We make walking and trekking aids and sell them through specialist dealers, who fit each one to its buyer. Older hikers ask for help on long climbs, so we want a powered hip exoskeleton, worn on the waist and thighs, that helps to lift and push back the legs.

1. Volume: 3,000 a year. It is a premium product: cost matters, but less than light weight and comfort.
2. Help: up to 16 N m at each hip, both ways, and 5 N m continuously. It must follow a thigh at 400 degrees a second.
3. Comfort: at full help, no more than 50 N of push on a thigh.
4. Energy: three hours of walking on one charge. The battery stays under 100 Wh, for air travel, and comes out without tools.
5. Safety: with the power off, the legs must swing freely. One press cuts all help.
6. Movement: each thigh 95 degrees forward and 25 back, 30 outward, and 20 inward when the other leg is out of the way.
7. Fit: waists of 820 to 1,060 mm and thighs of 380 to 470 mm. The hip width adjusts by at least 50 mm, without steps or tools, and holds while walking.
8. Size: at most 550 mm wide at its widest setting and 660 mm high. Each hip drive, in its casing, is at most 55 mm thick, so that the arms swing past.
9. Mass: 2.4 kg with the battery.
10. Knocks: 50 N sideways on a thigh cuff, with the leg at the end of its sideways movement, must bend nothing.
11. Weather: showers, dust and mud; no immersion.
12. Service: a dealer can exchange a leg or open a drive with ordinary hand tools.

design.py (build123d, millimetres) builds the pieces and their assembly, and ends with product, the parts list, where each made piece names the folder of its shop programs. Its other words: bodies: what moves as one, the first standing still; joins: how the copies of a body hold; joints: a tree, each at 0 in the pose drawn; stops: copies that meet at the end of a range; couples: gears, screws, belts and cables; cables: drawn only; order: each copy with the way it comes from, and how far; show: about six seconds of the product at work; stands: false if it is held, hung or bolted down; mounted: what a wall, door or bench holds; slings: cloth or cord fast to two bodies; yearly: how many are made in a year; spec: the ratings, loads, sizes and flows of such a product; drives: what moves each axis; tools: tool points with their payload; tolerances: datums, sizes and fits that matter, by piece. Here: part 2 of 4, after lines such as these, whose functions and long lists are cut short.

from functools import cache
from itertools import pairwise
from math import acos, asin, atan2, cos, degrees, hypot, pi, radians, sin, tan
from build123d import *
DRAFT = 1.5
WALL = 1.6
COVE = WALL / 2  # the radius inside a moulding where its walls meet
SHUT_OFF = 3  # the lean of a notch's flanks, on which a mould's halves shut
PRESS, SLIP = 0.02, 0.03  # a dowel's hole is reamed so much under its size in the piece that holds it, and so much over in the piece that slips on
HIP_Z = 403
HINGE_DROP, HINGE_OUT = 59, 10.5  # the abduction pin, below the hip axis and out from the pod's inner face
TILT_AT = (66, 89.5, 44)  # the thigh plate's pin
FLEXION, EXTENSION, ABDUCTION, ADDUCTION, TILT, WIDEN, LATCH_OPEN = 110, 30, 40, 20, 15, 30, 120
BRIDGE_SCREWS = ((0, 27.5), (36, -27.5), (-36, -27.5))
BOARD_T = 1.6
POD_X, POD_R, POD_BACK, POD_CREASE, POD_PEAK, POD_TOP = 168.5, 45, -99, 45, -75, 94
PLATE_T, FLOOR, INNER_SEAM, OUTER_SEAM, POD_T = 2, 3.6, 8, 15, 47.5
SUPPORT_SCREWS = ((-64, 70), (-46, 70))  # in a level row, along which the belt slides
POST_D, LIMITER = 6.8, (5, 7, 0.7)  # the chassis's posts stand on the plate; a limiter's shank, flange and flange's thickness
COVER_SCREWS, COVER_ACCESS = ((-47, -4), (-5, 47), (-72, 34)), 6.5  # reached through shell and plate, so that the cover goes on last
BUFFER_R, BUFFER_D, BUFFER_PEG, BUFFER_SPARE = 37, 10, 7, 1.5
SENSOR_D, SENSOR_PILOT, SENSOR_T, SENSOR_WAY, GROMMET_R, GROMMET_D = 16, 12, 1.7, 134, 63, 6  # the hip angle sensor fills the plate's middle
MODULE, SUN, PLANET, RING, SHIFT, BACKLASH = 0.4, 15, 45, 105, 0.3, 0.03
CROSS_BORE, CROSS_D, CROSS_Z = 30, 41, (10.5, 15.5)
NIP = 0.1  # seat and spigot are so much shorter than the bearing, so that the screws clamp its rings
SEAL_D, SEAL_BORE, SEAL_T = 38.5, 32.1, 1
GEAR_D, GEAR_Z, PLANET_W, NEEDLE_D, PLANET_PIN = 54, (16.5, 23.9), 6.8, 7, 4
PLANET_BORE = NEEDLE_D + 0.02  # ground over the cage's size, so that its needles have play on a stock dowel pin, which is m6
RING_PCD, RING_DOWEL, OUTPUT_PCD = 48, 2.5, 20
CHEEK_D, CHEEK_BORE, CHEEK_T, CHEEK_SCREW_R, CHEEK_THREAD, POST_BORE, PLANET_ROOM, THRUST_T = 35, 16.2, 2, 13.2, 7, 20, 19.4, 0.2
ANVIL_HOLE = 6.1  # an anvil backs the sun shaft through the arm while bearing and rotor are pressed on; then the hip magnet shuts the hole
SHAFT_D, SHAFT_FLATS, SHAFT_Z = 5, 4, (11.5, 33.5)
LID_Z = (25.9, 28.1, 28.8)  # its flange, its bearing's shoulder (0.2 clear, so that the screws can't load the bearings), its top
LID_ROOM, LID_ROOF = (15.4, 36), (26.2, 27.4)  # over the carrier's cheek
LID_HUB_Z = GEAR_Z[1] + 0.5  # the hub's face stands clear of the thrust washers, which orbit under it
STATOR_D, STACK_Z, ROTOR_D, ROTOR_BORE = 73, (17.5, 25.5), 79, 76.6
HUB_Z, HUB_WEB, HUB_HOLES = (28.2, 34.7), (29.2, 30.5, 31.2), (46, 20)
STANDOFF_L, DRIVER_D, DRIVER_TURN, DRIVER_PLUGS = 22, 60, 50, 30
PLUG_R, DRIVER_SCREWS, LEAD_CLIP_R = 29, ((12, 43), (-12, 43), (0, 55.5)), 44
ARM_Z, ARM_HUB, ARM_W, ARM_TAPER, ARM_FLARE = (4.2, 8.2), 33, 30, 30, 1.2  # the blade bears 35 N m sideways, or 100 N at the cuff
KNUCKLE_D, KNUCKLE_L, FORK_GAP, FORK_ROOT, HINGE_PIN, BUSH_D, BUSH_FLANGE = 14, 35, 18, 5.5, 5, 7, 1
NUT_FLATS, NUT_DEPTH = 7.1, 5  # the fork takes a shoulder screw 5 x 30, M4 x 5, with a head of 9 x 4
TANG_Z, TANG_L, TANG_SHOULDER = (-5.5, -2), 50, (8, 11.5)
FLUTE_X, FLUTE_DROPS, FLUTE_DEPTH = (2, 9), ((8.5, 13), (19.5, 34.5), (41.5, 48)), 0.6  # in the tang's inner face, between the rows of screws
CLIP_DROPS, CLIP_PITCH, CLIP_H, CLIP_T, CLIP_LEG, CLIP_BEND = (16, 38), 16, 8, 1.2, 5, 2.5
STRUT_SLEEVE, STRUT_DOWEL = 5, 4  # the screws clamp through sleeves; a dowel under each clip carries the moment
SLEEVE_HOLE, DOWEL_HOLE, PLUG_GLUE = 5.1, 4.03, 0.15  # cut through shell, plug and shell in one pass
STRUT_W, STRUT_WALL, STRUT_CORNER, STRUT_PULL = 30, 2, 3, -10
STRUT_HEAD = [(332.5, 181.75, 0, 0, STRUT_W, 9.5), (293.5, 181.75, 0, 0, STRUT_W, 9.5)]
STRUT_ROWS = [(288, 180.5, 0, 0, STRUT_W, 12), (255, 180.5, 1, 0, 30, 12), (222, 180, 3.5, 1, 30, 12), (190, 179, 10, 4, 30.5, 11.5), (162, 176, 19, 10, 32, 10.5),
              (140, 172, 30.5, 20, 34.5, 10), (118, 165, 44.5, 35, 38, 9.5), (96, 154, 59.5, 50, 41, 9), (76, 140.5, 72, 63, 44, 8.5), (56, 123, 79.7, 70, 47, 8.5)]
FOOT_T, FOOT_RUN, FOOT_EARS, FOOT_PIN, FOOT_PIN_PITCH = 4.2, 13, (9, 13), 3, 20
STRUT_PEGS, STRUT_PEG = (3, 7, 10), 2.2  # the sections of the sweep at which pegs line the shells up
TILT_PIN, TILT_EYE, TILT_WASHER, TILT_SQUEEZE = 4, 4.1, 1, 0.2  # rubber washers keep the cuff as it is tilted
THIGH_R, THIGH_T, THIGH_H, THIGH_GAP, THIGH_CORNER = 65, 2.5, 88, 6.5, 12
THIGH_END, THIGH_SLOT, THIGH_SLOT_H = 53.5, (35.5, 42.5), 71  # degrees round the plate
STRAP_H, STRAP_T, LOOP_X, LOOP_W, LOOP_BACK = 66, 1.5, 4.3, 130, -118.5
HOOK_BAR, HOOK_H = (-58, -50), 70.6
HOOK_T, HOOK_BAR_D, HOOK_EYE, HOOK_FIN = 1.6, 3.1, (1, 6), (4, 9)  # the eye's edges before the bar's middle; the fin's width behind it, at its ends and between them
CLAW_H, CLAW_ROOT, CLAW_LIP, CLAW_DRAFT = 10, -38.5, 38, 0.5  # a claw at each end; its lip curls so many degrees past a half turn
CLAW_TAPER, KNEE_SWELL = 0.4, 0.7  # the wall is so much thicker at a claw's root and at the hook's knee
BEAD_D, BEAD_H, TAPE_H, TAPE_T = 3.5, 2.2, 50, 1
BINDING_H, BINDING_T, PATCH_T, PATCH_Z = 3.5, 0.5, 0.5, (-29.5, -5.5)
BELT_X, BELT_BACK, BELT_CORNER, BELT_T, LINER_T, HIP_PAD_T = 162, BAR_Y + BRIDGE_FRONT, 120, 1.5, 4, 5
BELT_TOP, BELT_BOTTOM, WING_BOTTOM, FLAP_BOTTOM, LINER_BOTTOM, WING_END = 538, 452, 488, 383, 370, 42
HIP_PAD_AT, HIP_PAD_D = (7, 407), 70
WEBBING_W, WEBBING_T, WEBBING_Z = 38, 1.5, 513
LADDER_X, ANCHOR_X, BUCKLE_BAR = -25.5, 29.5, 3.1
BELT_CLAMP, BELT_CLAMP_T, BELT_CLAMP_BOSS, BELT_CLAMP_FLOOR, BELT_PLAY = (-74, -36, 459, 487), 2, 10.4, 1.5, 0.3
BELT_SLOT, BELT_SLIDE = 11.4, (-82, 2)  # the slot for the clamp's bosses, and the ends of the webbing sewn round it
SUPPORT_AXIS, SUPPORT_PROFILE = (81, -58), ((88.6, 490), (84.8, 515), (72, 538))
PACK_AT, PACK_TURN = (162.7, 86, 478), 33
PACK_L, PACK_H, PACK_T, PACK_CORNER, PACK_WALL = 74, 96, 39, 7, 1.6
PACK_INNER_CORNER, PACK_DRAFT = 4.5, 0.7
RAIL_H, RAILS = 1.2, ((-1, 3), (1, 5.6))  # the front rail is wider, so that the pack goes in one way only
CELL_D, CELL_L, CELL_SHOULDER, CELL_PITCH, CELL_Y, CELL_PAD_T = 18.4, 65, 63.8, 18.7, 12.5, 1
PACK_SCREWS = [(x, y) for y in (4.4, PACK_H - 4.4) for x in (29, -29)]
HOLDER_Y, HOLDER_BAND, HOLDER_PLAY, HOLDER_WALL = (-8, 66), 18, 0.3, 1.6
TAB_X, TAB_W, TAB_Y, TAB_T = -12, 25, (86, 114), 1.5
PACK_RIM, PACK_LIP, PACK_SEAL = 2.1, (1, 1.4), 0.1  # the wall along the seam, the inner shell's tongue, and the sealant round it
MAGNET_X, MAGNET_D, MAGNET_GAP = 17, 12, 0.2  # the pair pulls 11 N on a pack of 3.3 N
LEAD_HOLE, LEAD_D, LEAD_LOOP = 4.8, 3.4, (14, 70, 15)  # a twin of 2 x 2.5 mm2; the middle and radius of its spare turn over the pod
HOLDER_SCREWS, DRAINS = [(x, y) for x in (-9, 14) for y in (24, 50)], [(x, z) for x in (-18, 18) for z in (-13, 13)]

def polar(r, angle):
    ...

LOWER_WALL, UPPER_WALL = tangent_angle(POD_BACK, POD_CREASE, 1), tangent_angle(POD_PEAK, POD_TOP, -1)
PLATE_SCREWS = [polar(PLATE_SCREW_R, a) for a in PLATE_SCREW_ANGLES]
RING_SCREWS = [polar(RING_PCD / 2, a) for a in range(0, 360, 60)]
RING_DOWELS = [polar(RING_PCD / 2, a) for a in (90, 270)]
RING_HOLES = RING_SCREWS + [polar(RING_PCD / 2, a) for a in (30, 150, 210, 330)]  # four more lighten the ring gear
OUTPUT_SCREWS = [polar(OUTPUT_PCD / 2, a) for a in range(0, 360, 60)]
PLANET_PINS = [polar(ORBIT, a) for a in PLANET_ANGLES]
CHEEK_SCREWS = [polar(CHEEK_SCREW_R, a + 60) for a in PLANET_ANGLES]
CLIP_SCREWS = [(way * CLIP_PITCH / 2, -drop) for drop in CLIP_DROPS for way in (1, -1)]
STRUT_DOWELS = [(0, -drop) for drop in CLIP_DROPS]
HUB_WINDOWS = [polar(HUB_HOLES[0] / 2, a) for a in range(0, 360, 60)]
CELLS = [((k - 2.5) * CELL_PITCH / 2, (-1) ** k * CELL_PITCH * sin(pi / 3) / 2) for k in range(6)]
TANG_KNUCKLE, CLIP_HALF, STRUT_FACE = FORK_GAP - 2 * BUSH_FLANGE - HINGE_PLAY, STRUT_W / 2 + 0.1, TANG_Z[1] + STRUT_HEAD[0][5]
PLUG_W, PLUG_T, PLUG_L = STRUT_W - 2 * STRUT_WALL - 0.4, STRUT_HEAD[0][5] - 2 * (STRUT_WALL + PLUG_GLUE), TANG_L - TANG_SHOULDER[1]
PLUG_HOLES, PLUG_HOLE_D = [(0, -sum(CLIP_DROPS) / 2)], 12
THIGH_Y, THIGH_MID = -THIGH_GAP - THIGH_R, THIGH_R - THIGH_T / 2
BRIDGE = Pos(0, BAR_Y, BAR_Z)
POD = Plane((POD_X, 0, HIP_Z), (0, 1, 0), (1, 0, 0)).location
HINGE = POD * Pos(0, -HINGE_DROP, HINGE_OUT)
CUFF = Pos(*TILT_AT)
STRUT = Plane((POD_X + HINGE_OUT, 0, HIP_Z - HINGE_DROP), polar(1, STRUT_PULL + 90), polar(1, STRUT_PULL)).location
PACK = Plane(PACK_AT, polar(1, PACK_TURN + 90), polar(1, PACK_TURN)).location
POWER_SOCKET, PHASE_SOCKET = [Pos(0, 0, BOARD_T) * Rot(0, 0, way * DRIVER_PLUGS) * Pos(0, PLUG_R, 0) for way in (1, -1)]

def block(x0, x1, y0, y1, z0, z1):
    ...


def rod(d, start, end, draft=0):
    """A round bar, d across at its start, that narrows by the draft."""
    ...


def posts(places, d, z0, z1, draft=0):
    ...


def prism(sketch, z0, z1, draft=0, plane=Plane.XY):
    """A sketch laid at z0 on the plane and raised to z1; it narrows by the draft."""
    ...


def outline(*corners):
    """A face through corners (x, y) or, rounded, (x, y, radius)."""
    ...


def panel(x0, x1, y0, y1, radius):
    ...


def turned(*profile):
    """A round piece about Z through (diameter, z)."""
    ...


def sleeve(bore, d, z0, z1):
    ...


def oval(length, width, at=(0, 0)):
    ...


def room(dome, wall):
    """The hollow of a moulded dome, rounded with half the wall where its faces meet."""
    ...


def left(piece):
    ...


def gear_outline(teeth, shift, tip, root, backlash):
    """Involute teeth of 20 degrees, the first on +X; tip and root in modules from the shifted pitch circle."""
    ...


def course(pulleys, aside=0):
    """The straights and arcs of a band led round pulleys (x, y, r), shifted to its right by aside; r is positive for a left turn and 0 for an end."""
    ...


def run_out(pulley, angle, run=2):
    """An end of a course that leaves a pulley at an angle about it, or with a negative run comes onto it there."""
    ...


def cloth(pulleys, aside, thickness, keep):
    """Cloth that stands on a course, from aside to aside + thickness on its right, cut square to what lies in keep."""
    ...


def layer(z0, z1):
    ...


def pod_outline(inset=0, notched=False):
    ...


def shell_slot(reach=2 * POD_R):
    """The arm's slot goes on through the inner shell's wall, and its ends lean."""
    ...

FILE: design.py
@cache
def make_right_inner_shell():
    with BuildPart() as tray:
        add(prism(pod_outline(WALL, True), INNER_SEAM, FLOOR, DRAFT))
        fillet(tray.faces().sort_by(Axis.Z)[0].edges(), COVE)
    with BuildPart() as part:
        add(prism(pod_outline(0.2, True), INNER_SEAM, PLATE_T, DRAFT))
        add(tray.part, mode=Mode.SUBTRACT)
        add(shell_slot(), mode=Mode.SUBTRACT)
        add(posts(PLATE_SCREWS + list(SUPPORT_SCREWS), POST_D - 0.2, 0, FLOOR) + posts([(0, 0)], 66, 0, FLOOR), mode=Mode.SUBTRACT)  # the posts pass through: no screw clamps the shell
        add(posts(COVER_SCREWS, COVER_ACCESS, 0, FLOOR), mode=Mode.SUBTRACT)
        add(posts([(-40, 43)], 30, 0, FLOOR), mode=Mode.SUBTRACT)  # a window under the plate
        add(Rot(0, 0, SENSOR_WAY) * block(30, 48, -2.5, 2.5, 0, FLOOR), mode=Mode.SUBTRACT)  # the sensor's lead lies here
    return part.part


def make_left_inner_shell():
    return left(make_right_inner_shell())


def plate_outline():
    """A disc over the drive, and a tongue up to the belt support."""
    with BuildSketch() as sketch:
        Circle(POD_R - 1)
        add(outline(polar(POD_R - 1, 200), (-71, 67, 8), (-71, POD_TOP - 5.5, 4), polar(POD_R - 1, UPPER_WALL)))
        with Locations(*PLATE_SCREWS, *SUPPORT_SCREWS):
            Circle(1.7, mode=Mode.SUBTRACT)
        with Locations(*COVER_SCREWS[:2]):
            Circle(COVER_ACCESS / 2, mode=Mode.SUBTRACT)
        Circle(SENSOR_PILOT / 2 + 0.1, mode=Mode.SUBTRACT)
    return sketch.sketch


@cache
def make_right_inner_plate():
    with BuildPart() as part:
        extrude(plate_outline(), PLATE_T)
        add(posts(PLATE_SCREWS, 6.8, 0, 1.8, 45), mode=Mode.SUBTRACT)
    return part.part


def make_left_inner_plate():
    return left(make_right_inner_plate())


# ---------------------------------------------------------------- drive

# Turned profiles as (diameter, z), from the inner face round the outside and back through the bore
RING_BLANK = ((0, GEAR_Z[0]), (GEAR_D + 2, GEAR_Z[0]), (GEAR_D + 2, STACK_Z[0]), (GEAR_D, STACK_Z[0]), (GEAR_D, GEAR_Z[1] - 0.3), (GEAR_D - 0.6, GEAR_Z[1]), (0, GEAR_Z[1]))
SUN_SHAFT = ((0, SHAFT_Z[0]), (SHAFT_D - 0.6, SHAFT_Z[0]), (SHAFT_D, SHAFT_Z[0] + 0.3), (SHAFT_D, SHAFT_Z[1] - 0.3), (SHAFT_D - 0.6, SHAFT_Z[1]), (0, SHAFT_Z[1]))
# The rotor's bearings are pressed on the shaft by their inner rings; their outer rings slide into carrier and lid
CARRIER = ((9, CROSS_Z[0] + NIP), (CROSS_BORE - 0.6, CROSS_Z[0] + NIP), (CROSS_BORE, CROSS_Z[0] + NIP + 0.3), (CROSS_BORE, CROSS_Z[1]), (ARM_HUB, CROSS_Z[1]), (ARM_HUB, GEAR_Z[1]),
           (POST_BORE, GEAR_Z[1]), (POST_BORE, GEAR_Z[0]), (11.6, GEAR_Z[0]), (11, GEAR_Z[0] - 0.3), (11, SHAFT_Z[0]), (9, SHAFT_Z[0]))  # seat of a 685 bearing
GEAR_LID = ((LID_ROOM[0] + 1, GEAR_Z[1]), (GEAR_D - 0.2, GEAR_Z[1]), (GEAR_D - 0.2, LID_Z[0]), (LID_ROOM[1] + 2.4, LID_Z[0]), (LID_ROOM[1] + 2.4, LID_ROOF[1]), (17, LID_ROOF[1]), (17, LID_Z[2]),
            (11, LID_Z[2]), (11, LID_Z[1]), (13, LID_Z[1]), (13, LID_HUB_Z + 0.3), (13.6, LID_HUB_Z), (LID_ROOM[0] + 1, LID_HUB_Z))  # seat of a 695 bearing
ROTOR_HUB = ((SHAFT_D + 0.6, HUB_Z[0]), (10, HUB_Z[0]), (10, HUB_WEB[0]), (ROTOR_BORE - 0.64, HUB_WEB[0]), (ROTOR_BORE - 0.04, HUB_WEB[0] + 0.3), (ROTOR_BORE - 0.04, HUB_WEB[1]),
             (ROTOR_D, HUB_WEB[1]), (ROTOR_D, HUB_WEB[2]), (12, HUB_WEB[2]), (12, HUB_Z[1]), (6.1, HUB_Z[1]), (6.1, SHAFT_Z[1]), (SHAFT_FLATS - 0.2, SHAFT_Z[1]), (SHAFT_FLATS - 0.2, HUB_Z[0] + 0.9))


def clamp_ring_outline():
    with BuildSketch() as sketch:
        Circle(GEAR_D / 2 + 1)
        Circle(CROSS_D / 2 - 1.5, mode=Mode.SUBTRACT)
        with Locations(*RING_SCREWS, *RING_DOWELS):
            Circle(1.35, mode=Mode.SUBTRACT)
    return sketch.sketch


def make_clamp_ring():
    with BuildPart() as part:
        extrude(clamp_ring_outline(), GEAR_Z[0] - CROSS_Z[1])
    return part.part


def ring_teeth():
    """The room inside the ring gear, with a gap on +Y."""
    return gear_outline(RING, -SHIFT, 1.25, 0.9, -BACKLASH).rotate(Axis.Z, 90)


def make_ring_gear():
    z0, z1 = GEAR_Z
    with BuildPart() as part:
        add(turned(*RING_BLANK))
        add(prism(ring_teeth(), z0, z1), mode=Mode.SUBTRACT)
        add(posts(RING_HOLES, 2.7, z0, z1) + posts(RING_DOWELS, RING_DOWEL + 0.02, z0, z1), mode=Mode.SUBTRACT)
    return part.part


def make_planet():
    with BuildPart() as part:
        extrude(gear_outline(PLANET, -SHIFT, 1, 1.25, BACKLASH), PLANET_W, dir=(0, 0, 1))
        add(posts([(0, 0)], PLANET_BORE, 0, PLANET_W), mode=Mode.SUBTRACT)
    return part.part


def make_sun_shaft():
    with BuildPart() as part:
        add(turned(*SUN_SHAFT))
        add(prism(gear_outline(SUN, SHIFT, 1, 1.25, BACKLASH), GEAR_Z[0], GEAR_Z[1]))
        add([block(x, x + 1, -3, 3, HUB_Z[0], SHAFT_Z[1]) for x in (SHAFT_FLATS / 2, -SHAFT_FLATS / 2 - 1)], mode=Mode.SUBTRACT)
    return part.part


def make_carrier():
    """Three posts stand between the planets and carry the cheek, so that each pin is held at both ends."""
    with BuildPart() as part:
        add(turned(*CARRIER))
        add(posts(PLANET_PINS, PLANET_ROOM, *GEAR_Z), mode=Mode.SUBTRACT)
        add(posts(OUTPUT_SCREWS, 3, 0, GEAR_Z[0]) + posts(PLANET_PINS, PLANET_PIN - PRESS, 0, GEAR_Z[0]) + posts(CHEEK_SCREWS, 3, GEAR_Z[1] - CHEEK_THREAD, GEAR_Z[1]), mode=Mode.SUBTRACT)
    return part.part


def cheek_outline():
    with BuildSketch() as sketch:
        Circle(CHEEK_D / 2)
        Circle(CHEEK_BORE / 2, mode=Mode.SUBTRACT)
    return sketch.sketch


def make_carrier_cheek():
    with BuildPart() as part:
        extrude(cheek_outline(), CHEEK_T)
        add(posts(PLANET_PINS, PLANET_PIN + SLIP, 0, CHEEK_T) + posts(CHEEK_SCREWS, 3.2, 0, CHEEK_T), mode=Mode.SUBTRACT)
        add(posts(CHEEK_SCREWS, 6.8, CHEEK_T, CHEEK_T - 1.8, 45), mode=Mode.SUBTRACT)
    return part.part


def make_output_seal():
    """Greased felt in the chassis, which rubs on the arm's hub and keeps grit out of bearing and gears."""
    return sleeve(SEAL_BORE, SEAL_D - 0.1, 0, SEAL_T)


def make_gear_lid():
    with BuildPart() as part:
        add(turned(*GEAR_LID))
        add(sleeve(*LID_ROOM, GEAR_Z[1], LID_ROOF[0]), mode=Mode.SUBTRACT)
        add(posts(RING_SCREWS, 2.7, GEAR_Z[1], LID_Z[0]) + posts(RING_DOWELS, RING_DOWEL + 0.02, GEAR_Z[1], LID_Z[0]), mode=Mode.SUBTRACT)
    return part.part


def hub_bore():
    """Pressed on the sun shaft, whose two flats carry the torque."""
    with BuildSketch() as sketch:
        Circle((SHAFT_D - 0.03) / 2)
        Rectangle(SHAFT_FLATS - PRESS, SHAFT_D, mode=Mode.INTERSECT)
    return sketch.sketch


def make_rotor_hub():
    with BuildPart() as part:
        add(turned(*ROTOR_HUB))
        add(prism(hub_bore(), *HUB_Z), mode=Mode.SUBTRACT)
        add(posts(HUB_WINDOWS, HUB_HOLES[1], *HUB_Z), mode=Mode.SUBTRACT)
    return part.part


def driver_outline():
    """A disc over the rotor, and a tab into the pod's neck, where three standoffs tie it to the chassis."""
    (x, y), _, (_, tip) = DRIVER_SCREWS
    with BuildSketch() as sketch:
        Circle(DRIVER_D / 2)
        add(outline((x + 9, 18), (x + 5, y + 2.5, 5), (0, tip + 6, 5), (-x - 5, y + 2.5, 5), (-x - 9, 18)))
    return sketch.sketch


def make_driver_board():
    with BuildPart() as part:
        extrude(driver_outline(), BOARD_T)
        add(posts(DRIVER_SCREWS, 3.2, 0, BOARD_T), mode=Mode.SUBTRACT)
        add([POWER_SOCKET * pin for pin in posts([(x, -13.2) for x in (-2.5, 2.5)], 1.9, -BOARD_T, 0)], mode=Mode.SUBTRACT)  # pins of an XT30 socket
        add([PHASE_SOCKET * pin for pin in posts([(x, -13.2) for x in (-3.5, 0, 3.5)], 1.9, -BOARD_T, 0)], mode=Mode.SUBTRACT)  # pins of an MR30 socket
    return part.part


def make_buffer():
    return sleeve(BUFFER_PEG, BUFFER_D, 0, 6)


# ---------------------------------------------------------------- leg

def arm_side():
    """The arm seen from behind: a blade that thickens toward the knuckle."""
    with BuildSketch() as side:
        add(outline((ARM_HUB, ARM_Z[0]), (ARM_HUB, ARM_Z[1]), (-ARM_TAPER, ARM_Z[1]), (-HINGE_DROP, HINGE_OUT + 3.7), (-HINGE_DROP, ARM_Z[0] + 0.7), (-ARM_TAPER, ARM_Z[0])))
        with Locations((-HINGE_DROP, HINGE_OUT)):
            Circle(KNUCKLE_D / 2)
        fillet([v for v in side.vertices() if -HINGE_DROP + 3 < v.X < -HINGE_DROP + 7], 2.5)
    return side.sketch


def arm_plan(stock=0):
    half, ear = ARM_W / 2, KNUCKLE_L / 2 + stock
    with BuildSketch() as plan:
        add(outline((half, 0), (half, -44), (ear, -51), (ear, -70), (-ear, -70), (-ear, -51), (-half, -44), (-half, 0)))
        Circle(ARM_HUB / 2)
    return plan.sketch


def arm_hub(stock=0):
    """It flares out onto the blade."""
    foot = ARM_Z[1] + ARM_FLARE
    hub = turned((0, ARM_Z[1]), (ARM_HUB + 3 * ARM_FLARE, ARM_Z[1]), (ARM_HUB - 0.1, foot), (ARM_HUB - 0.3 - 0.2 * stock, CROSS_Z[0] + stock), (0, CROSS_Z[0] + stock))
    return hub & prism(arm_plan(), ARM_Z[1], 20, 3 * bool(stock))


def make_output_arm():
    ear = KNUCKLE_L / 2
    with BuildPart() as part:
        add(prism(arm_side(), -20, 20, plane=Plane.YZ))
        add(prism(arm_plan(), 0, 20), mode=Mode.INTERSECT)
        add(arm_hub())
        add(posts(OUTPUT_SCREWS, 6.8, ARM_Z[0], ARM_Z[0] + 1.8, 45), mode=Mode.SUBTRACT)
        add(posts(OUTPUT_SCREWS, 3.2, 0, 20) + posts(PLANET_PINS, PLANET_PIN + SLIP, 0, 20) + posts([(0, 0)], ANVIL_HOLE, 0, 20), mode=Mode.SUBTRACT)
        add(block(-FORK_GAP / 2, FORK_GAP / 2, -70, FORK_ROOT - HINGE_DROP, 0, 20), mode=Mode.SUBTRACT)
        add(rod(HINGE_PIN, (-ear, -HINGE_DROP, HINGE_OUT), (ear, -HINGE_DROP, HINGE_OUT)), mode=Mode.SUBTRACT)
        with BuildSketch(Plane.YZ.offset(ear - NUT_DEPTH), Plane.YZ.offset(-ear)), Locations((-HINGE_DROP, HINGE_OUT)):  # the rear one takes the nut, on either side of the body
            RegularPolygon(NUT_FLATS / 2, 6, major_radius=False, rotation=30)
        extrude(amount=NUT_DEPTH, mode=Mode.SUBTRACT)
    return part.part


def tang_section():
    """A knuckle with two flats, which meet the fork's root at the ends of the range; a shoulder; a cheek for the strut."""
    flat = lambda angle, way: (Vector(*polar(FORK_ROOT, angle)), Vector(*polar(FORK_ROOT, angle)) + Vector(*polar(way * 8, angle + 90)))
    (out, out_end), (inward, inward_end) = flat(ABDUCTION, 1), flat(-ADDUCTION, -1)
    with BuildSketch() as roof:
        with BuildLine():
            ThreePointArc(out, polar(FORK_ROOT - 0.3, (ABDUCTION - ADDUCTION) / 2), inward)
            Polyline(inward, inward_end, (12, -12), (12, 12), out_end, out)
        make_face()
    with BuildSketch() as section:
        Circle(KNUCKLE_D / 2)
        add(roof.sketch, mode=Mode.SUBTRACT)
        add(outline((0, TANG_Z[0]), (-TANG_L, TANG_Z[0], 1), (-TANG_L, TANG_Z[1]), (-TANG_SHOULDER[1], TANG_Z[1]), (-TANG_SHOULDER[1], 2, 0.8), (0, 2)))
    return section.sketch


def tang_flutes():
    return [panel(*sorted(way * x for x in FLUTE_X), -low, -high, 1.7) for high, low in FLUTE_DROPS for way in (1, -1)]


def make_tang():
    half = TANG_KNUCKLE / 2
    with BuildPart() as part:
        add(prism(tang_section(), -STRUT_W / 2, STRUT_W / 2, plane=Plane.YZ))
        add([block(half, 20, -TANG_SHOULDER[0], 10, -10, 10), block(-20, -half, -TANG_SHOULDER[0], 10, -10, 10)], mode=Mode.SUBTRACT)
        add([rod(BUSH_D, (-half, 0, 0), (half, 0, 0)), *posts(CLIP_SCREWS, 3, *TANG_Z), *posts(STRUT_DOWELS, STRUT_DOWEL - PRESS, *TANG_Z)], mode=Mode.SUBTRACT)
        add([prism(flute, TANG_Z[0] - 1, TANG_Z[0] + FLUTE_DEPTH) for flute in tang_flutes()], mode=Mode.SUBTRACT)
    return part.part


def strut_runs():
    """The strut's rows from the top: under the tang, the step below it, the long sweep at even steps, the straight end round the foot."""
    rows = STRUT_ROWS
    slopes = [[(b - a) / (rows[min(k + 1, len(rows) - 1)][0] - rows[max(k - 1, 0)][0]) for a, b in zip(rows[max(k - 1, 0)], rows[min(k + 1, len(rows) - 1)])] for k in range(len(rows))]
    z, x, y, twist, width, thick = rows[-1]
    run = polar(FOOT_RUN, twist + 90)
    end = (TILT_AT[2], x + run[0], y + run[1], twist, width, thick)
    slopes[0], slopes[-1] = [1, 0, 0, 0, 0, 0], [(b - a) / (end[0] - z) for a, b in zip(rows[-1], end)]
    sweep_rows = []
    for level in (rows[0][0] + (z - rows[0][0]) * k / 20 for k in range(21)):
        k = min(sum(row[0] > level for row in rows[1:]), len(rows) - 2)
        h = rows[k + 1][0] - rows[k][0]
        t = (level - rows[k][0]) / h
        sweep_rows.append([(1 + 2 * t) * (1 - t) ** 2 * a + t * (1 - t) ** 2 * h * p + t * t * (3 - 2 * t) * b + t * t * (t - 1) * h * q for a, b, p, q in zip(rows[k], rows[k + 1], slopes[k], slopes[k + 1])])
    return [STRUT_HEAD, [STRUT_HEAD[1], rows[0]], sweep_rows, [rows[-1], end]]


def strut_corner(row, side, corner, r, angle):
    """A point of a level section, at r and an angle about the middle of a corner. The shells part at the two corners where the mould does."""
    z, x, y, twist, width, thick = row
    u, v, _ = (Vector(corner[0] * (thick / 2 - STRUT_CORNER), corner[1] * (width / 2 - STRUT_CORNER)) + Vector(*polar(r, angle))).rotate(Axis.Z, twist)
    return (STRUT.inverse() * Pos(x + side * u, y + side * v, z)).position


def strut_section(row, side):
    seam = STRUT_PULL + 90 - row[3]
    corners = (((1, 1), seam, 0), ((1, -1), 0, -90), ((-1, -1), -90, seam - 180))
    arcs = [[strut_corner(row, side, corner, STRUT_CORNER, a) for a in (a0, (a0 + a1) / 2, a1)] for corner, a0, a1 in corners]
    arcs += [[strut_corner(row, side, corner, STRUT_CORNER - STRUT_WALL, a) for a in (a1, (a0 + a1) / 2, a0)] for corner, a0, a1 in corners[::-1]]
    return Wire([edge for arc, after in pairwise(arcs + arcs[:1]) for edge in (Edge.make_three_point_arc(*arc), Edge.make_line(arc[2], after[0]))])


def strut_gate():
    """On the seam, below the step."""
    return strut_corner(STRUT_ROWS[0], 1, (-1, -1), STRUT_CORNER, STRUT_PULL - 90) - (0, 4, 0)


def foot_pins():
    """Where two pins cross the strut's end and the foot's tongue: on the middle plane, with Z to the outside."""
    upper, lower = strut_runs()[-1]
    z, x, y, twist, *_ = [(a + b) / 2 for a, b in zip(upper, lower)]
    return [Plane((x, y, z), polar(1, twist + 90), polar(1, twist)).location * Pos(way * FOOT_PIN_PITCH / 2, 0, 0) for way in (1, -1)]


def foot_pin_holes(frame):
    return [frame.inverse() * place * rod(FOOT_PIN, (0, 0, -6), (0, 0, 6)) for place in foot_pins()]

@cache
def strut_shell(side, drilled=True):
    """Half of the hollow strut."""
    with BuildPart() as part:
        add([Solid.make_loft([strut_section(row, side) for row in run], ruled=len(run) == 2) for run in strut_runs()])
        x, y, z = strut_gate()
        add(block(x - 0.1, x + 0.8, y - 2.8, y + 2.8, *sorted((z + side * 0.1, z + side * 1.6))))  # land where the gate is cut off
        for level, across, ahead, twist, _, thick in (strut_runs()[2][k] for k in STRUT_PEGS):
            x, y, z = (STRUT.inverse() * Pos(across, ahead, level)).position
            add(posts([(x, y)], 2 * STRUT_PEG, z, z + side * (thick - STRUT_WALL) / 2 / cos(radians(twist - STRUT_PULL)), -1))
            add(posts([(x, y)], STRUT_PEG + 0.1 * (side < 0), z, z - 3 - 0.3 * (side < 0), 1), mode=Mode.ADD if side > 0 else Mode.SUBTRACT)
        if side < 0:  # a spigot in the plug's large hole keeps the plug in its place until it is bonded
            spigot = turned((PLUG_HOLE_D - 3.6, -0.3), (PLUG_HOLE_D, -0.3), (PLUG_HOLE_D - 1.2, 1.8), (PLUG_HOLE_D - 2.4, 1.8))
            add(STRUT.inverse() * HINGE * Pos(*PLUG_HOLES[0], TANG_Z[1] + STRUT_WALL) * spigot)
        if drilled:
            add([STRUT.inverse() * HINGE * hole for hole in posts(CLIP_SCREWS, SLEEVE_HOLE, -3, 12) + posts(STRUT_DOWELS, DOWEL_HOLE, -3, 12)] + foot_pin_holes(STRUT), mode=Mode.SUBTRACT)
    return part.part


def make_right_strut_outer():
    return strut_shell(1)


def make_right_strut_inner():
    return strut_shell(-1)


def make_left_strut_outer():
    return left(strut_shell(1))


def make_left_strut_inner():
    return left(strut_shell(-1))


def make_strut_plug():
    """Fills the strut's head, so that neither the screws nor the tang's end can crush it."""
    with BuildPart() as part:
        add(prism(panel(-PLUG_W / 2, PLUG_W / 2, -PLUG_T / 2, PLUG_T / 2, 1), TANG_SHOULDER[1], TANG_SHOULDER[1] + PLUG_L, plane=Plane.XZ))
        add(posts(CLIP_SCREWS, SLEEVE_HOLE, -PLUG_T, PLUG_T) + posts(STRUT_DOWELS, DOWEL_HOLE, -PLUG_T, PLUG_T) + posts(PLUG_HOLES, PLUG_HOLE_D, -PLUG_T, PLUG_T), mode=Mode.SUBTRACT)
    return part.part


def make_strut_clip():
    half = CLIP_HALF
    with BuildPart() as part:
        add(prism(panel(-half - CLIP_T, half + CLIP_T, -20, CLIP_T, CLIP_BEND + CLIP_T) - panel(-half, half, -19, 0, CLIP_BEND), -CLIP_H / 2, CLIP_H / 2, plane=Plane.XZ))
        split(bisect_by=Plane.XY.offset(-CLIP_LEG), keep=Keep.TOP)
        add(posts([(x, 0) for x, _ in CLIP_SCREWS[:2]], 3.2, 0, CLIP_T), mode=Mode.SUBTRACT)
    return part.part


def foot_line():
    """The middle of the foot's web in plan: square in front of the pin, then in the plane of the strut's end."""
    _, x, y, twist, *_ = strut_runs()[-1][-1]
    end, front, slope = Vector(x - TILT_AT[0], y - TILT_AT[1]), 7.5, tan(radians(90 - twist))
    return [(-30, front), (end.X - (front - end.Y) / slope, front), (100, end.Y - (100 - end.X) * slope)]


@cache
def make_right_strut_foot(drilled=True):
    """Its tongue is bonded and pinned in the strut; its two ears carry the thigh plate's pin and end the tilt."""
    (z, *_), (_, x, _, twist, width, thick) = strut_runs()[-1]
    line, lean = foot_line(), sin(radians(twist))
    middle, tongue, run, deep = x - TILT_AT[0], (width / 2 - STRUT_WALL - 1.8) * lean, FOOT_RUN * lean, z - TILT_AT[2]
    band = lambda t: prism(outline(*[(u, v + t / 2 / lean) for u, v in line], *[(u, v - t / 2 / lean) for u, v in line[::-1]]), -20, 20)
    face = outline((-FOOT_EARS[1], -9, 3), (16, -13, 20), (middle + 8, -13, 10), (middle + width / 2 * lean, 0), (middle + tongue, 0), (middle + tongue + run, deep, 1),
                   (middle - tongue + run, deep, 1), (middle - tongue, 0), (middle - width / 2 * lean - 1, 0), (FOOT_EARS[1] + 1, 9, 2), (-FOOT_EARS[1], 9, 3))
    stop = lambda way: [tuple(Vector(-THIGH_GAP, way * along).rotate(Axis.Z, -way * TILT))[:2] for along in (1, 6)]
    ear = outline((7, -7.9), *stop(-1)[::-1], (0.6 - THIGH_GAP, 0), *stop(1), (7, 7.9))
    with BuildPart() as part:
        add(band(FOOT_T))
        add(band(thick) & block(middle - width / 2 * lean, 100, -30, 30, -2.5, 0))
        add(prism(face, -20, 20, plane=Plane.XZ), mode=Mode.INTERSECT)
        for x0, x1 in ((FOOT_EARS[0], FOOT_EARS[1] - 0.2), (0.2 - FOOT_EARS[1], -FOOT_EARS[0])):
            add(prism(ear, x0, x1, plane=Plane.YZ) & prism(panel(x0, x1, -9, 9, 0.5), -7, 8, 0.5, Plane.XZ))
        if drilled:
            add([rod(TILT_PIN, (-FOOT_EARS[1], 0, 0), (FOOT_EARS[1], 0, 0)), *foot_pin_holes(CUFF)], mode=Mode.SUBTRACT)
    return part.part


def make_left_strut_foot():
    return left(make_right_strut_foot())


def on_plate(angle, r=THIGH_MID):
    """A point in plan, an angle round from the thigh plate's middle toward the outside of the leg."""
    return r * sin(radians(angle)), THIGH_Y + r * cos(radians(angle))


def plate_arc(a0, a1, r=THIGH_MID, thickness=THIGH_T):
    with BuildSketch() as sketch:
        SlotArc(Edge.make_three_point_arc(*[on_plate(a, r) for a in (a0, (a0 + a1) / 2, a1)]), thickness)
    return sketch.sketch


def make_thigh_plate(drilled=True):
    half, slot, lug = on_plate(THIGH_END)[0] + THIGH_T / 2 + 0.05, THIGH_SLOT_H / 2, FOOT_EARS[0] - TILT_WASHER + TILT_SQUEEZE
    bars = plate_arc(-THIGH_SLOT[0], THIGH_SLOT[0]) + plate_arc(THIGH_SLOT[1], THIGH_END) + plate_arc(-THIGH_END, -THIGH_SLOT[1])
    with BuildPart() as part:
        add(prism(bars, -slot, slot))
        add([prism(plate_arc(-THIGH_END, THIGH_END), way * slot, way * THIGH_H / 2) for way in (1, -1)])
        add(prism(panel(-half, half, -THIGH_H / 2, THIGH_H / 2, THIGH_CORNER), 0, 60, plane=Plane.XZ), mode=Mode.INTERSECT)
        for way in (1, -1):  # beads at both ends of each bar, over which the hook snaps
            add(posts([on_plate(THIGH_SLOT[1]), on_plate(-THIGH_SLOT[1])], BEAD_D, way * (slot - BEAD_H), way * (slot + 0.5)))
        add(prism(panel(-14.5, 14.5, -10, 10, 3), THIGH_GAP + 2, THIGH_GAP, 3, Plane.XZ))  # the ears' stop face
        for x0, x1 in ((lug - 3.2, lug), (-lug, 3.2 - lug)):
            add(prism(outline((-7, -5), (4.3, -4.3, 4.2), (4.3, 4.3, 4.2), (-7, 5)), x0, x1, plane=Plane.YZ) & prism(panel(x0, x1, -6, 6, 0.5), 7, -5, 0.5, Plane.XZ))
        if drilled:
            add(rod(TILT_EYE, (-lug, 0, 0), (lug, 0, 0)), mode=Mode.SUBTRACT)
    return part.part


# The strap's middle. One end is sewn to itself round the plate's outer bar. The other goes round the hook's bar and lies back inside the loop,
# where its hook tape grips the strap's plush face anywhere: the cuff closes on thighs of 370 to 480 round
STRAP_WRAP = 1.6 + STRAP_T / 2
LOOP = [(LOOP_X + LOOP_W / 2 - 36, -73.1, -36), (LOOP_X, LOOP_BACK + 85, -85), (LOOP_X - LOOP_W / 2 + 36, -73.1, -36)]
SEWN_END, SEWN_ANGLE, TAPE_ANGLES = (*LOOP[0][:2], STRAP_T + 0.05 - LOOP[0][2]), -2, (-88, -60)
TAIL = [(x, y, -r - STRAP_T - TAPE_T) for x, y, r in LOOP[:0:-1]]
STRAP = [run_out(SEWN_END, SEWN_ANGLE, -2), SEWN_END, (*on_plate(THIGH_END), STRAP_WRAP), (*on_plate(THIGH_SLOT[1] + 0.3), STRAP_WRAP), *LOOP, (*HOOK_BAR, -STRAP_WRAP), *TAIL, run_out(TAIL[1], TAPE_ANGLES[1] + 1)]
STRAP_EDGE = [run_out(LOOP[0], SEWN_ANGLE - 7, -2), *LOOP, tuple(course([LOOP[2], (*HOOK_BAR, -STRAP_WRAP)])[0] @ 0.9)]
TAPE = [run_out(TAIL[1], TAPE_ANGLES[0], -1), TAIL[1], run_out(TAIL[1], TAPE_ANGLES[1], 1)]
PATCH = [(LOOP_X + LOOP_W / 2, -60, 0), *LOOP, (LOOP_X - LOOP_W / 2, -60, 0)]
THIGH_PAD = [(*on_plate(-31, THIGH_R - THIGH_T), 0), (0, THIGH_Y, THIGH_T - THIGH_R + 0.05), (*on_plate(31, THIGH_R - THIGH_T), 0)]


def hook_course(taper=0, swell=0):
    """From the claw's lip round the plate's inner bar, over the knee, and straight on through the hook's own bar."""
    claw = (*on_plate(-THIGH_SLOT[1], THIGH_MID + taper), (BEAD_D + HOOK_T) / 2)
    knee, radius = on_plate(-THIGH_END - 3, THIGH_MID - 1), 4.65
    leg = course([(*knee, radius), (*HOOK_BAR, 0)])[0]
    return [run_out(claw, THIGH_SLOT[1] - 90 - CLAW_LIP, -0.2), claw, (*knee, radius + swell), tuple(leg @ 0 + (leg @ 1 - leg @ 0) * 2)]


def make_strap_hook():
    """Each claw's draft gives the plate's bead its play, and its throat is 0.4 narrower than the bead. Behind the bar the wall runs on between the strap's two layers, as a fin that bears the pull."""
    half, eye, bar, (end, middle) = HOOK_H / 2, STRAP_H / 2 + 0.3, HOOK_BAR[1], HOOK_FIN
    side = outline((bar - middle, 0), (bar - middle, half / 2, 20), (bar - end, half, 1), (0, half), (0, half - CLAW_H), (CLAW_ROOT, half - CLAW_H, 6), (CLAW_ROOT, 0))
    with BuildPart() as part:
        with BuildSketch():
            with BuildLine():
                inner, outer = course(hook_course(), -HOOK_T / 2), course(hook_course(CLAW_TAPER, KNEE_SWELL), HOOK_T / 2)
                add([*inner, *outer])
                Line(inner[0] @ 0, outer[0] @ 0)
                Line(inner[-1] @ 1, outer[-1] @ 1)
            make_face()
        extrude(amount=half - CLAW_H, dir=(0, 0, 1))
        extrude(part.faces().sort_by(Axis.Z)[-1], CLAW_H, taper=CLAW_DRAFT)
        add(prism(side, -70, 0, plane=Plane.YZ), mode=Mode.INTERSECT)
        mirror(about=Plane.XY)
        add(prism(panel(bar + HOOK_EYE[0], bar + HOOK_EYE[1], -eye, eye, 1), -70, 0, plane=Plane.YZ), mode=Mode.SUBTRACT)
        add(posts([HOOK_BAR], HOOK_BAR_D, -half, half))
    return part.part


def make_thigh_strap():
    with BuildPart() as part:
        add(cloth(STRAP, -STRAP_T / 2, STRAP_T, layer(-STRAP_H / 2, STRAP_H / 2)))
    return part.part


def make_strap_tape():
    with BuildPart() as part:
        add(cloth(TAPE, STRAP_T / 2, TAPE_T, layer(-TAPE_H / 2, TAPE_H / 2)))
    return part.part


def make_strap_binding():
    with BuildPart() as part:
        add(cloth(STRAP_EDGE, -STRAP_T / 2 - BINDING_T, BINDING_T, layer(-BINDING_H / 2, BINDING_H / 2)))
    return part.part


def make_reflective_patch():
    face = outline((LOOP_X - 60, PATCH_Z[0]), (LOOP_X + 60, PATCH_Z[0]), (LOOP_X + 53, PATCH_Z[1], 7), (LOOP_X - 53, PATCH_Z[1], 7))
    with BuildPart() as part:
        add(cloth(PATCH, -STRAP_T / 2 - PATCH_T, PATCH_T, prism(face, 70, 130, plane=Plane.XZ)))
    return part.part


def make_thigh_pad():
    with BuildPart() as part:
        add(cloth(THIGH_PAD, 0, 3, prism(panel(-30, 30, -18, 18, 8), 0, 40, plane=Plane.XZ)))
    return part.part


# ---------------------------------------------------------------- belt

# One padded belt, clamped to the bridge. It hangs on each pod by a slot, so a pod that is set wider draws cloth from the wing and stretches none
# Its outer face: from the short left wing round the back, then two front corners with a flat for the battery between them
HOLDER_BACK = PACK_T / 2 + HOLDER_PLAY + HOLDER_WALL + 1.4
FLAT = (PACK * Pos(0, 0, -HOLDER_BACK)).position
REAR = (BELT_X - BELT_CORNER, BELT_BACK + BELT_CORNER, BELT_CORNER)
FRONT_A = (BELT_X - 63, FLAT.Y + ((FLAT.X - BELT_X + 63) * cos(radians(PACK_TURN)) - 63) / sin(radians(PACK_TURN)), 63)
FRONT_B = (*tuple((PACK * Pos(20, 0, -HOLDER_BACK - 75)).position)[:2], 75)
LEFT_REAR, LEFT_A, LEFT_B = [(-x, y, r) for x, y, r in (REAR, FRONT_A, FRONT_B)]
BELT_FRONT = FRONT_B[1] + FRONT_B[2]
BELT = [run_out(LEFT_A, 180 - PACK_TURN, -5), LEFT_A, LEFT_REAR, REAR, FRONT_A, FRONT_B, (WING_END, BELT_FRONT, 0)]
BELT_EDGE = [(-BELT_X, FRONT_A[1], 0), LEFT_REAR, REAR, (BELT_X, FRONT_A[1], 0)]
SLIDE_Z, SLIDE_COURSE = HIP_Z + SUPPORT_SCREWS[0][1], [(0, BELT_BACK, 0), *BELT_EDGE[2:]]


def belt_pattern(bottom, holes):
    """What a layer of the belt covers: the back, the hip flaps and the narrow wings, less the holes for what clamps it."""
    with BuildSketch() as side:
        add(outline((-160, BELT_TOP), (-160, BELT_BOTTOM), (-82, BELT_BOTTOM, 16), (-52, bottom, 34), (HIP_PAD_AT[0], bottom), (26, HIP_PAD_AT[1]), (22, WING_BOTTOM, 22), (140, WING_BOTTOM), (140, BELT_TOP)))
        with Locations(HIP_PAD_AT):
            Circle(HIP_PAD_AT[1] - bottom)
    with BuildPart() as keep:
        add(prism(side.sketch, -200, 200, plane=Plane.YZ))
        add([BRIDGE * rod(10, (0, 0, BRIDGE_SCREWS[0][1]), (0, 30, BRIDGE_SCREWS[0][1])), *holes], mode=Mode.SUBTRACT)
    return keep.part


def holder_holes(d):
    return [PACK * hole for hole in posts(HOLDER_SCREWS, d, 0, -2 * HOLDER_BACK)]


def clamp_face(grow, travel=0):
    y0, y1, z0, z1 = BELT_CLAMP
    return prism(panel(y0 - grow, y1 + grow + travel, z0 - grow, z1 + grow, 5 + grow), -200, 200, plane=Plane.YZ)


def belt_slot(z):
    """The clamp's bosses lie at its rear end at the narrowest width."""
    (rear, _), (front, _) = SUPPORT_SCREWS
    return prism(oval(front + WIDEN - rear + BELT_SLOT + 2, BELT_SLOT, ((rear + front + WIDEN) / 2, z)), -200, 200, plane=Plane.YZ)


def make_belt():
    with BuildPart() as part:
        add(cloth(BELT, -BELT_T, BELT_T, belt_pattern(FLAP_BOTTOM, [belt_slot(SLIDE_Z), *holder_holes(4.8)])))
    return part.part


def make_liner():
    with BuildPart() as part:
        add(cloth(BELT, -BELT_T - LINER_T, LINER_T, belt_pattern(LINER_BOTTOM, [clamp_face(1.5, WIDEN), *holder_holes(12)])))
    return part.part


def make_belt_slide():
    """Stiff webbing, sewn on round the slot, whose edges carry the pod."""
    with BuildPart() as part:
        add(cloth(SLIDE_COURSE, 0, WEBBING_T, prism(panel(*BELT_SLIDE, -WEBBING_W / 2, WEBBING_W / 2, 4), 100, 200, plane=Plane.YZ) - belt_slot(0)))
    return part.part


def make_belt_binding():
    with BuildPart() as part:
        add(cloth(BELT_EDGE, 0, 1, layer(-BINDING_H / 2, BINDING_H / 2)))
    return part.part


def make_hip_pad():
    r = HIP_PAD_D / 2
    with BuildPart() as part:
        with BuildSketch(Plane.XZ):
            with BuildLine():
                Polyline((r - 14, HIP_PAD_T), (0, HIP_PAD_T), (0, 0), (r, 0), (r - 0.2, 3))
                TangentArc((r - 14, HIP_PAD_T), (r - 0.2, 3), tangent=(1, 0))
            make_face()
        revolve(axis=Axis.Z)
    return part.part


def webbing(length, width, thickness):
    with BuildPart() as part:
        extrude(panel(0, length, -width / 2, width / 2, 2), thickness)
    return part.part


def on_belt(corner, layers, way):
    """A pulley for the middle of webbing that lies on a corner of the belt, over so many layers of itself; way: 1 to the left, -1 to the right."""
    x, y, r = corner
    return x, y, way * (r + WEBBING_T / 2 + layers * (WEBBING_T + 0.05))


# The waist strap is sewn to the left wing, goes round the ladder's bar and comes back under its locking edge, where the load pinches the tail.
# It can be drawn in as far as its stitching or let out to the tail's end: waists of 790 to 1100 round
BAR_LEVEL, WEBBING_WRAP, UPPER_LAYER = WEBBING_T + BUCKLE_BAR / 2, (WEBBING_T + BUCKLE_BAR) / 2, BELT_FRONT + 1.5 * WEBBING_T + 0.05
WAIST_STRAP = [(-BELT_X - WEBBING_T / 2, REAR[1] + 3, 0), on_belt(LEFT_A, 0, -1), on_belt(LEFT_B, 0, -1), (LADDER_X, BELT_FRONT + BAR_LEVEL, WEBBING_WRAP),
               (LADDER_X - 9, UPPER_LAYER + 4, -4), on_belt(LEFT_B, 1, 1), run_out(on_belt(LEFT_B, 1, 1), 180 - PACK_TURN, 28)]
# The buckle strap is a loop round the socket's bar, with both ends sewn to the right wing
BUCKLE_STRAP = [run_out(on_belt(FRONT_B, 0, 1), 62, -2), on_belt(FRONT_B, 0, 1), (ANCHOR_X, BELT_FRONT + BAR_LEVEL, -WEBBING_WRAP),
                (WING_END, UPPER_LAYER + 6, 6), on_belt(FRONT_B, 1, -1), run_out(on_belt(FRONT_B, 1, -1), 63)]


def make_waist_strap():
    with BuildPart() as part:
        add(cloth(WAIST_STRAP, -WEBBING_T / 2, WEBBING_T, layer(-WEBBING_W / 2, WEBBING_W / 2)))
    return part.part


def make_buckle_strap():
    with BuildPart() as part:
        add(cloth(BUCKLE_STRAP, -WEBBING_T / 2, WEBBING_T, layer(-WEBBING_W / 2, WEBBING_W / 2)))
    return part.part


def belt_room(depth=0):
    """All that lies inside the belt's rear corner, from a depth under its outer face."""
    return rod(2 * (BELT_CORNER - depth), (*REAR[:2], 400), (*REAR[:2], 600))


@cache
def support_dome(wall):
    """The support's bulge, or with a wall the room in it: a turned face between a rim, a long facet and a chamfer at the back."""
    facets = [((142, -93, 515), (0.08, -1, 0)), ((147, -93, 520), (0.53, -0.85, 0)), ((142, -93, 504), (0.05, -0.62, -0.78)),
              ((142, -93, 534), (0.05, 0.16, 1)), ((170, -90, 496.7), (0.28, 0, -1)), ((165, -43, 510), (0.1, 1, 0))]
    with BuildPart() as dome:
        with BuildSketch(Plane.XZ.shift_origin((0, 0, 0)).offset(-SUPPORT_AXIS[1])):
            with BuildLine():
                arc = ThreePointArc(*[(SUPPORT_AXIS[0] + r - wall, z) for r, z in SUPPORT_PROFILE])
                Polyline(arc @ 1, (SUPPORT_AXIS[0], SUPPORT_PROFILE[2][1]), (SUPPORT_AXIS[0], 480), ((arc @ 0).X, 480), arc @ 0)
            make_face()
        revolve(axis=Axis((*SUPPORT_AXIS, 0), (0, 0, 1)))
        for point, normal in facets:
            split(bisect_by=Plane(origin=point, z_dir=normal).offset(-wall), keep=Keep.BOTTOM)
        split(bisect_by=Plane.YZ.offset(125), keep=Keep.TOP)
    return dome.part


SUPPORT_FOOT, SUPPORT_FOOT_T = ((-72, 96), (-72, 62, 7), (-38, 62, 7), (-38, 77, 5), (-45.5, 82), (-45.5, 96)), 2.8
SUPPORT_LEAN = 5  # of the notch behind the foot, on whose flanks the mould's halves shut
SUPPORT_RIBS, SUPPORT_RIB_T, SUPPORT_RIB_H, SUPPORT_RIB_SPAN = (-69.5, -49), 1.3, 3, (74, 120)  # from the tubes up into the bulge
LIMITER_L = SUPPORT_FOOT_T + BELT_CLAMP_FLOOR


def support_foot(z0, z1, draft):
    return POD * prism(outline(*SUPPORT_FOOT), z0, z1, draft)


@cache
def make_right_belt_support():
    depth = SUPPORT_FOOT_T + SUPPORT_RIB_H
    with BuildPart() as ribs:  # they stiffen the foot's neck
        add([POD * prism(panel(x - SUPPORT_RIB_T / 2, x + SUPPORT_RIB_T / 2, *SUPPORT_RIB_SPAN, 0.4), -1, -depth, 1) for x in SUPPORT_RIBS])
        add(support_dome(1) + support_foot(0, -depth - 1, 0), mode=Mode.INTERSECT)
    with BuildPart() as part:
        add(support_dome(0))
        add(support_foot(0, -SUPPORT_FOOT_T, 0))  # screwed to the pod
        add([room(support_dome, 2), support_foot(-SUPPORT_FOOT_T, -20, -SUPPORT_LEAN)], mode=Mode.SUBTRACT)
        add(ribs.part)
        add([POD * tube - belt_room(-WEBBING_T - BELT_PLAY) for tube in posts(SUPPORT_SCREWS, BELT_CLAMP_BOSS + 4.6, -SUPPORT_FOOT_T, -20, 1)])  # the belt slides on the ends of these two tubes
        add([belt_room(), *[POD * bore for bore in posts(SUPPORT_SCREWS, BELT_CLAMP_BOSS + 0.2, -SUPPORT_FOOT_T, -20, -1)]], mode=Mode.SUBTRACT)
        add([POD * hole for hole in posts(SUPPORT_SCREWS, LIMITER[0] + 0.1, -4, 0)], mode=Mode.SUBTRACT)
    return part.part


def make_left_belt_support():
    return left(make_right_belt_support())


@cache
def make_right_belt_clamp():
    """Inside the belt: its two bosses pass through the slot and seat on the support's foot, and its plate keeps the cloth on them with a little play."""
    face, floor = BELT_T + BELT_PLAY, -LIMITER_L
    with BuildPart() as part:
        add(belt_room(face) & clamp_face(0) & block(100, 200, -100, 0, 400, 600))
        add([POD * boss for boss in posts(SUPPORT_SCREWS, BELT_CLAMP_BOSS, -SUPPORT_FOOT_T, -25, -1)])
        add(belt_room(face + BELT_CLAMP_T), mode=Mode.SUBTRACT)
        add([POD * hole for hole in posts(SUPPORT_SCREWS, LIMITER[1] + 0.3, floor, -25, -1) + posts(SUPPORT_SCREWS, LIMITER[0] + 0.1, floor, 0)], mode=Mode.SUBTRACT)
    return part.part


def make_left_belt_clamp():
    return left(make_right_belt_clamp())


# ---------------------------------------------------------------- battery

def pack_rim(inset, z0, z1, draft):
    """What lies inside a line round the seam."""
    half = PACK_L / 2 - inset
    return prism(panel(-half, half, inset, PACK_H - inset, 2.7 - inset), z0, z1, draft)


@cache
def pack_half(way, wall):
    """Half of the pack's body, to one side of its seam, or with a wall what lies so far under its skin."""
    half, rim = PACK_L / 2 - wall, wall * PACK_RIM / PACK_WALL
    with BuildPart() as body:
        add(prism(panel(-half, half, -30, PACK_T / 2 - wall, PACK_CORNER - wall), -wall, wall - PACK_H, plane=Plane.XZ))
        add(pack_rim(rim, 0, PACK_T, PACK_DRAFT), mode=Mode.INTERSECT)
    return body.part if way > 0 else body.part.mirror(Plane.XY)


def pack_room(way):
    """The hollow of a shell, rounded where its back meets its ends."""
    with BuildPart() as hollow:
        with BuildSketch(), Locations((0, PACK_H / 2)):
            Rectangle(PACK_L - 2 * PACK_RIM, PACK_H - 2 * PACK_RIM)
        extrude(amount=PACK_T / 2 - PACK_WALL, taper=PACK_DRAFT)
        fillet(hollow.faces().sort_by(Axis.Z)[-1].edges().sort_by(Axis.X)[::3], PACK_INNER_CORNER)
        ends = hollow.faces().sort_by(Axis.Y)
        fillet([edge for face in (ends[0], ends[-1]) for edge in face.edges() if edge.center().Z > 1], COVE)
    return hollow.part if way > 0 else hollow.part.mirror(Plane.XY)


def contact_notch(way):
    return prism(panel(-8.3, 8.3, -1, 3, 0.4), 0, way * 4.1, SHUT_OFF)


def pack_shell(way):
    """A shell with its half of the rails, two saddles for the cells, a shelf at each end of them, and a seat for the contacts."""
    wall, deep = PACK_T / 2 * way, CELLS[0][1] * way
    with BuildPart() as ribs:
        for y, z in ((CELL_Y + 12, deep), (CELL_Y + CELL_L - 12, deep), (CELL_Y - 0.8, way * 12.3), (CELL_Y + CELL_L + 0.8, way * 12.3)):
            add(prism(panel(-24 - 4 * way, 24 - 4 * way, y - 0.5, y + 0.5, 0.2), z, wall, -0.5))
        add([rod(CELL_PITCH + 0.05, (x, CELL_Y, z), (x, CELL_Y + CELL_L, z)) for x, z in CELLS], mode=Mode.SUBTRACT)
        add(posts(PACK_SCREWS, 7 if way > 0 else 5, 0, wall, -0.5))
        add(pack_half(way, PACK_WALL / 2), mode=Mode.INTERSECT)
    with BuildPart() as part:
        add(pack_half(way, 0))
        add([prism(panel(*sorted((0, end * (PACK_L / 2 + RAIL_H))), 2.5, PACK_H - 2.5, 0.5), 0, way * width / 2, 3) for end, width in RAILS])
        add(pack_room(way), mode=Mode.SUBTRACT)
        add(ribs.part)
        add(contact_notch(way), mode=Mode.SUBTRACT)
    return part.part


def make_inner_pack_shell():
    thick, high = PACK_LIP
    with BuildPart() as part:
        add(pack_shell(-1))
        add(pack_rim(PACK_RIM - thick, 0, high, 1) - pack_rim(PACK_RIM, 0, high, -1) - contact_notch(1))
        add(posts(PACK_SCREWS, 1.8, 0, -9, 0.5), mode=Mode.SUBTRACT)
    return part.part


TAB_Z = PACK_T / 2 - PACK_WALL - TAB_T


def tab_pocket(wall=0, top=PACK_H + 1):
    """Blind, so that the tab leads no rain into the pack."""
    half = TAB_W / 2 + 0.3 + wall
    return block(TAB_X - half, TAB_X + half, TAB_Y[0] - 0.3 - wall, top, TAB_Z - 0.1 - wall, TAB_Z + TAB_T)


def make_outer_pack_shell():
    thick, high = PACK_LIP
    rebate = pack_rim(PACK_RIM - thick - PACK_SEAL, 0, high + PACK_SEAL, 1) - pack_rim(PACK_RIM + PACK_SEAL, 0, high + PACK_SEAL, 0)
    with BuildPart() as part:
        add(pack_shell(1))
        add(tab_pocket(1.2, PACK_H - 1))
        add([rebate, tab_pocket(), *posts(PACK_SCREWS, 4.9, PACK_T / 2, 2, 0.5), *posts(PACK_SCREWS, 2.4, 0, 3)], mode=Mode.SUBTRACT)
    return part.part


def make_pull_tab():
    return webbing(TAB_Y[1] - TAB_Y[0], TAB_W, TAB_T)


def holder_body(grow, y0, cove=0):
    """The pack's section with its rails, grown, from y0 up to the holder's rim; cove rounds its bottom edge."""
    half_l, half_t = PACK_L / 2 + grow, PACK_T / 2 + grow
    rails = [panel(*sorted((0, end * (half_l + RAIL_H))), -width / 2 - grow, width / 2 + grow, grow) for end, width in RAILS]
    with BuildPart() as body:
        add(prism(panel(-half_l, half_l, -half_t, half_t, PACK_CORNER + grow), -y0, -HOLDER_Y[1], -0.5, Plane.XZ))
        if cove:
            fillet(body.faces().sort_by(Axis.Y)[0].edges(), cove)
        for rail in rails:
            add(prism(rail, -y0, -HOLDER_Y[1], -0.5, Plane.XZ))
    return body.part


HOLDER_FLOOR, LEAD_Y, LEAD_Z = HOLDER_Y[0] + 2, -3.1, 8
LEAD_WAY = Plane((-PACK_L / 2 - HOLDER_PLAY - HOLDER_WALL, LEAD_Y, LEAD_Z), (0, 0, 1), (-1, 0, 0))


def lead_hole(out=2):
    return prism(oval(LEAD_HOLE + LEAD_D, LEAD_HOLE), -HOLDER_WALL - 0.8, out, plane=LEAD_WAY)


def holder_cutaway():
    """The outer side is only a low band."""
    return prism(outline((HOLDER_BAND, 60), (HOLDER_BAND, 9, 3), (70, 4.5), (70, 60)), -80, 80, plane=Plane.YZ)


def holder_seats():
    """Where the screws that fix the holder to the belt lie, sunk just under its inner face."""
    return [(x, y, -PACK_T / 2 - HOLDER_PLAY - (y - HOLDER_FLOOR) * tan(radians(0.5))) for x, y in HOLDER_SCREWS]


def make_battery_holder(drilled=True):
    with BuildPart() as part:
        add(holder_body(HOLDER_PLAY + HOLDER_WALL, HOLDER_Y[0]))
        add([prism(panel(x - 5.5, x + 5.5, 0.1 - HOLDER_BACK, 2 - HOLDER_BACK, 0.5), -12, -HOLDER_Y[1], -0.5, Plane.XZ) for x, _ in HOLDER_SCREWS[::2]])  # ribs that lie on the belt
        add(holder_body(HOLDER_PLAY, HOLDER_FLOOR, COVE), mode=Mode.SUBTRACT)
        add(block(-PACK_L / 2 - HOLDER_PLAY, 0, HOLDER_FLOOR, LEAD_Y, LEAD_Z - LEAD_HOLE, LEAD_Z + LEAD_HOLE), mode=Mode.SUBTRACT)  # the cove stops at the lead bush's flange
        add([prism(panel(x - 8, x + 8, z - 2, z + 2, 1.5), -HOLDER_FLOOR, -HOLDER_Y[0], -3, Plane.XZ) for x, z in DRAINS], mode=Mode.SUBTRACT)  # rain runs out under the contacts
        add(holder_cutaway(), mode=Mode.SUBTRACT)
        add([rod(2.6, (x, HOLDER_FLOOR, 0), (x, 0, 0), 1) for x in (-31, 31)])  # the pack stands on these
        add(rod(MAGNET_D + 2.6, (MAGNET_X, HOLDER_FLOOR, 0), (MAGNET_X, HOLDER_FLOOR + 3.3, 0), 1))
        add(rod(MAGNET_D + 0.1, (MAGNET_X, -MAGNET_GAP - 5, 0), (MAGNET_X, 0, 0)), mode=Mode.SUBTRACT)
        add(lead_hole(), mode=Mode.SUBTRACT)
        for x, y, z in holder_seats() * drilled:
            add(Pos(x, y, z) * turned((0, 0.2), (7.2, 0.2), (3.2, -1.8), (3.2, -5), (0, -5)), mode=Mode.SUBTRACT)
    return part.part


def make_cell_pad():
    """On each shell's wall: the cells squeeze it by 0.4, and can't shake on their tabs."""
    with BuildPart() as part:
        extrude(panel(-24, 24, -17, 17, 2), CELL_PAD_T)
    return part.part


# ---------------------------------------------------------------- bought parts, drawn simply to their sizes

def screw(d, length, head, socket, tip=None):
    """head: its side as (diameter, z) from the shank up; socket: across flats."""
    with BuildPart() as part:
        add(turned((0, -length), *(tip or ((0.78 * d, -length), (d, 0.12 * d - length))), *head, (0, head[-1][1])))
        with BuildSketch(Plane.XY.offset(head[-1][1])):
            RegularPolygon(socket / 2, 6, major_radius=False)
        extrude(amount=-0.35 * d, mode=Mode.SUBTRACT)
    return part.part


def button_screw(d, length):
    return screw(d, length, ((d, 0), (1.9 * d, 0), (1.9 * d, 0.08 * d), (1.72 * d, 0.22 * d), (1.3 * d, 0.42 * d), (0.8 * d, 0.55 * d)), {3: 2, 4: 2.5}[d])


def cap_screw(d, length):
    return screw(d, length, ((d, 0), (1.8 * d, 0), (1.8 * d, 0.9 * d), (1.64 * d, d)), 0.8 * d)


def sunk_screw(d, length):
    return screw(d, length, ((d, -0.62 * d), (2.24 * d, 0)), 2)


def tapping_screw(d, length):
    return screw(d, length, ((d, 0), (1.9 * d, 0), (1.9 * d, 0.45 * d), (1.25 * d, 0.83 * d)), 0.6 * d, ((0.2 * d, -length), (d, 0.8 * d - length)))


def dowel(d, length):
    return turned((0, 0), (d - 0.5, 0), (d, 0.4), (d, length - 0.4), (d - 0.5, length), (0, length))


def knurled_pin(d, length):
    """The knurl, at the end that goes in last, is drawn at its mean diameter."""
    plain, knurl = d - 0.02, d + 0.08
    return turned((0, 0), (d - 0.5, 0), (knurl, 0.4), (knurl, 3.4), (plain, 3.7), (plain, length - 0.4), (d - 0.5, length), (0, length))
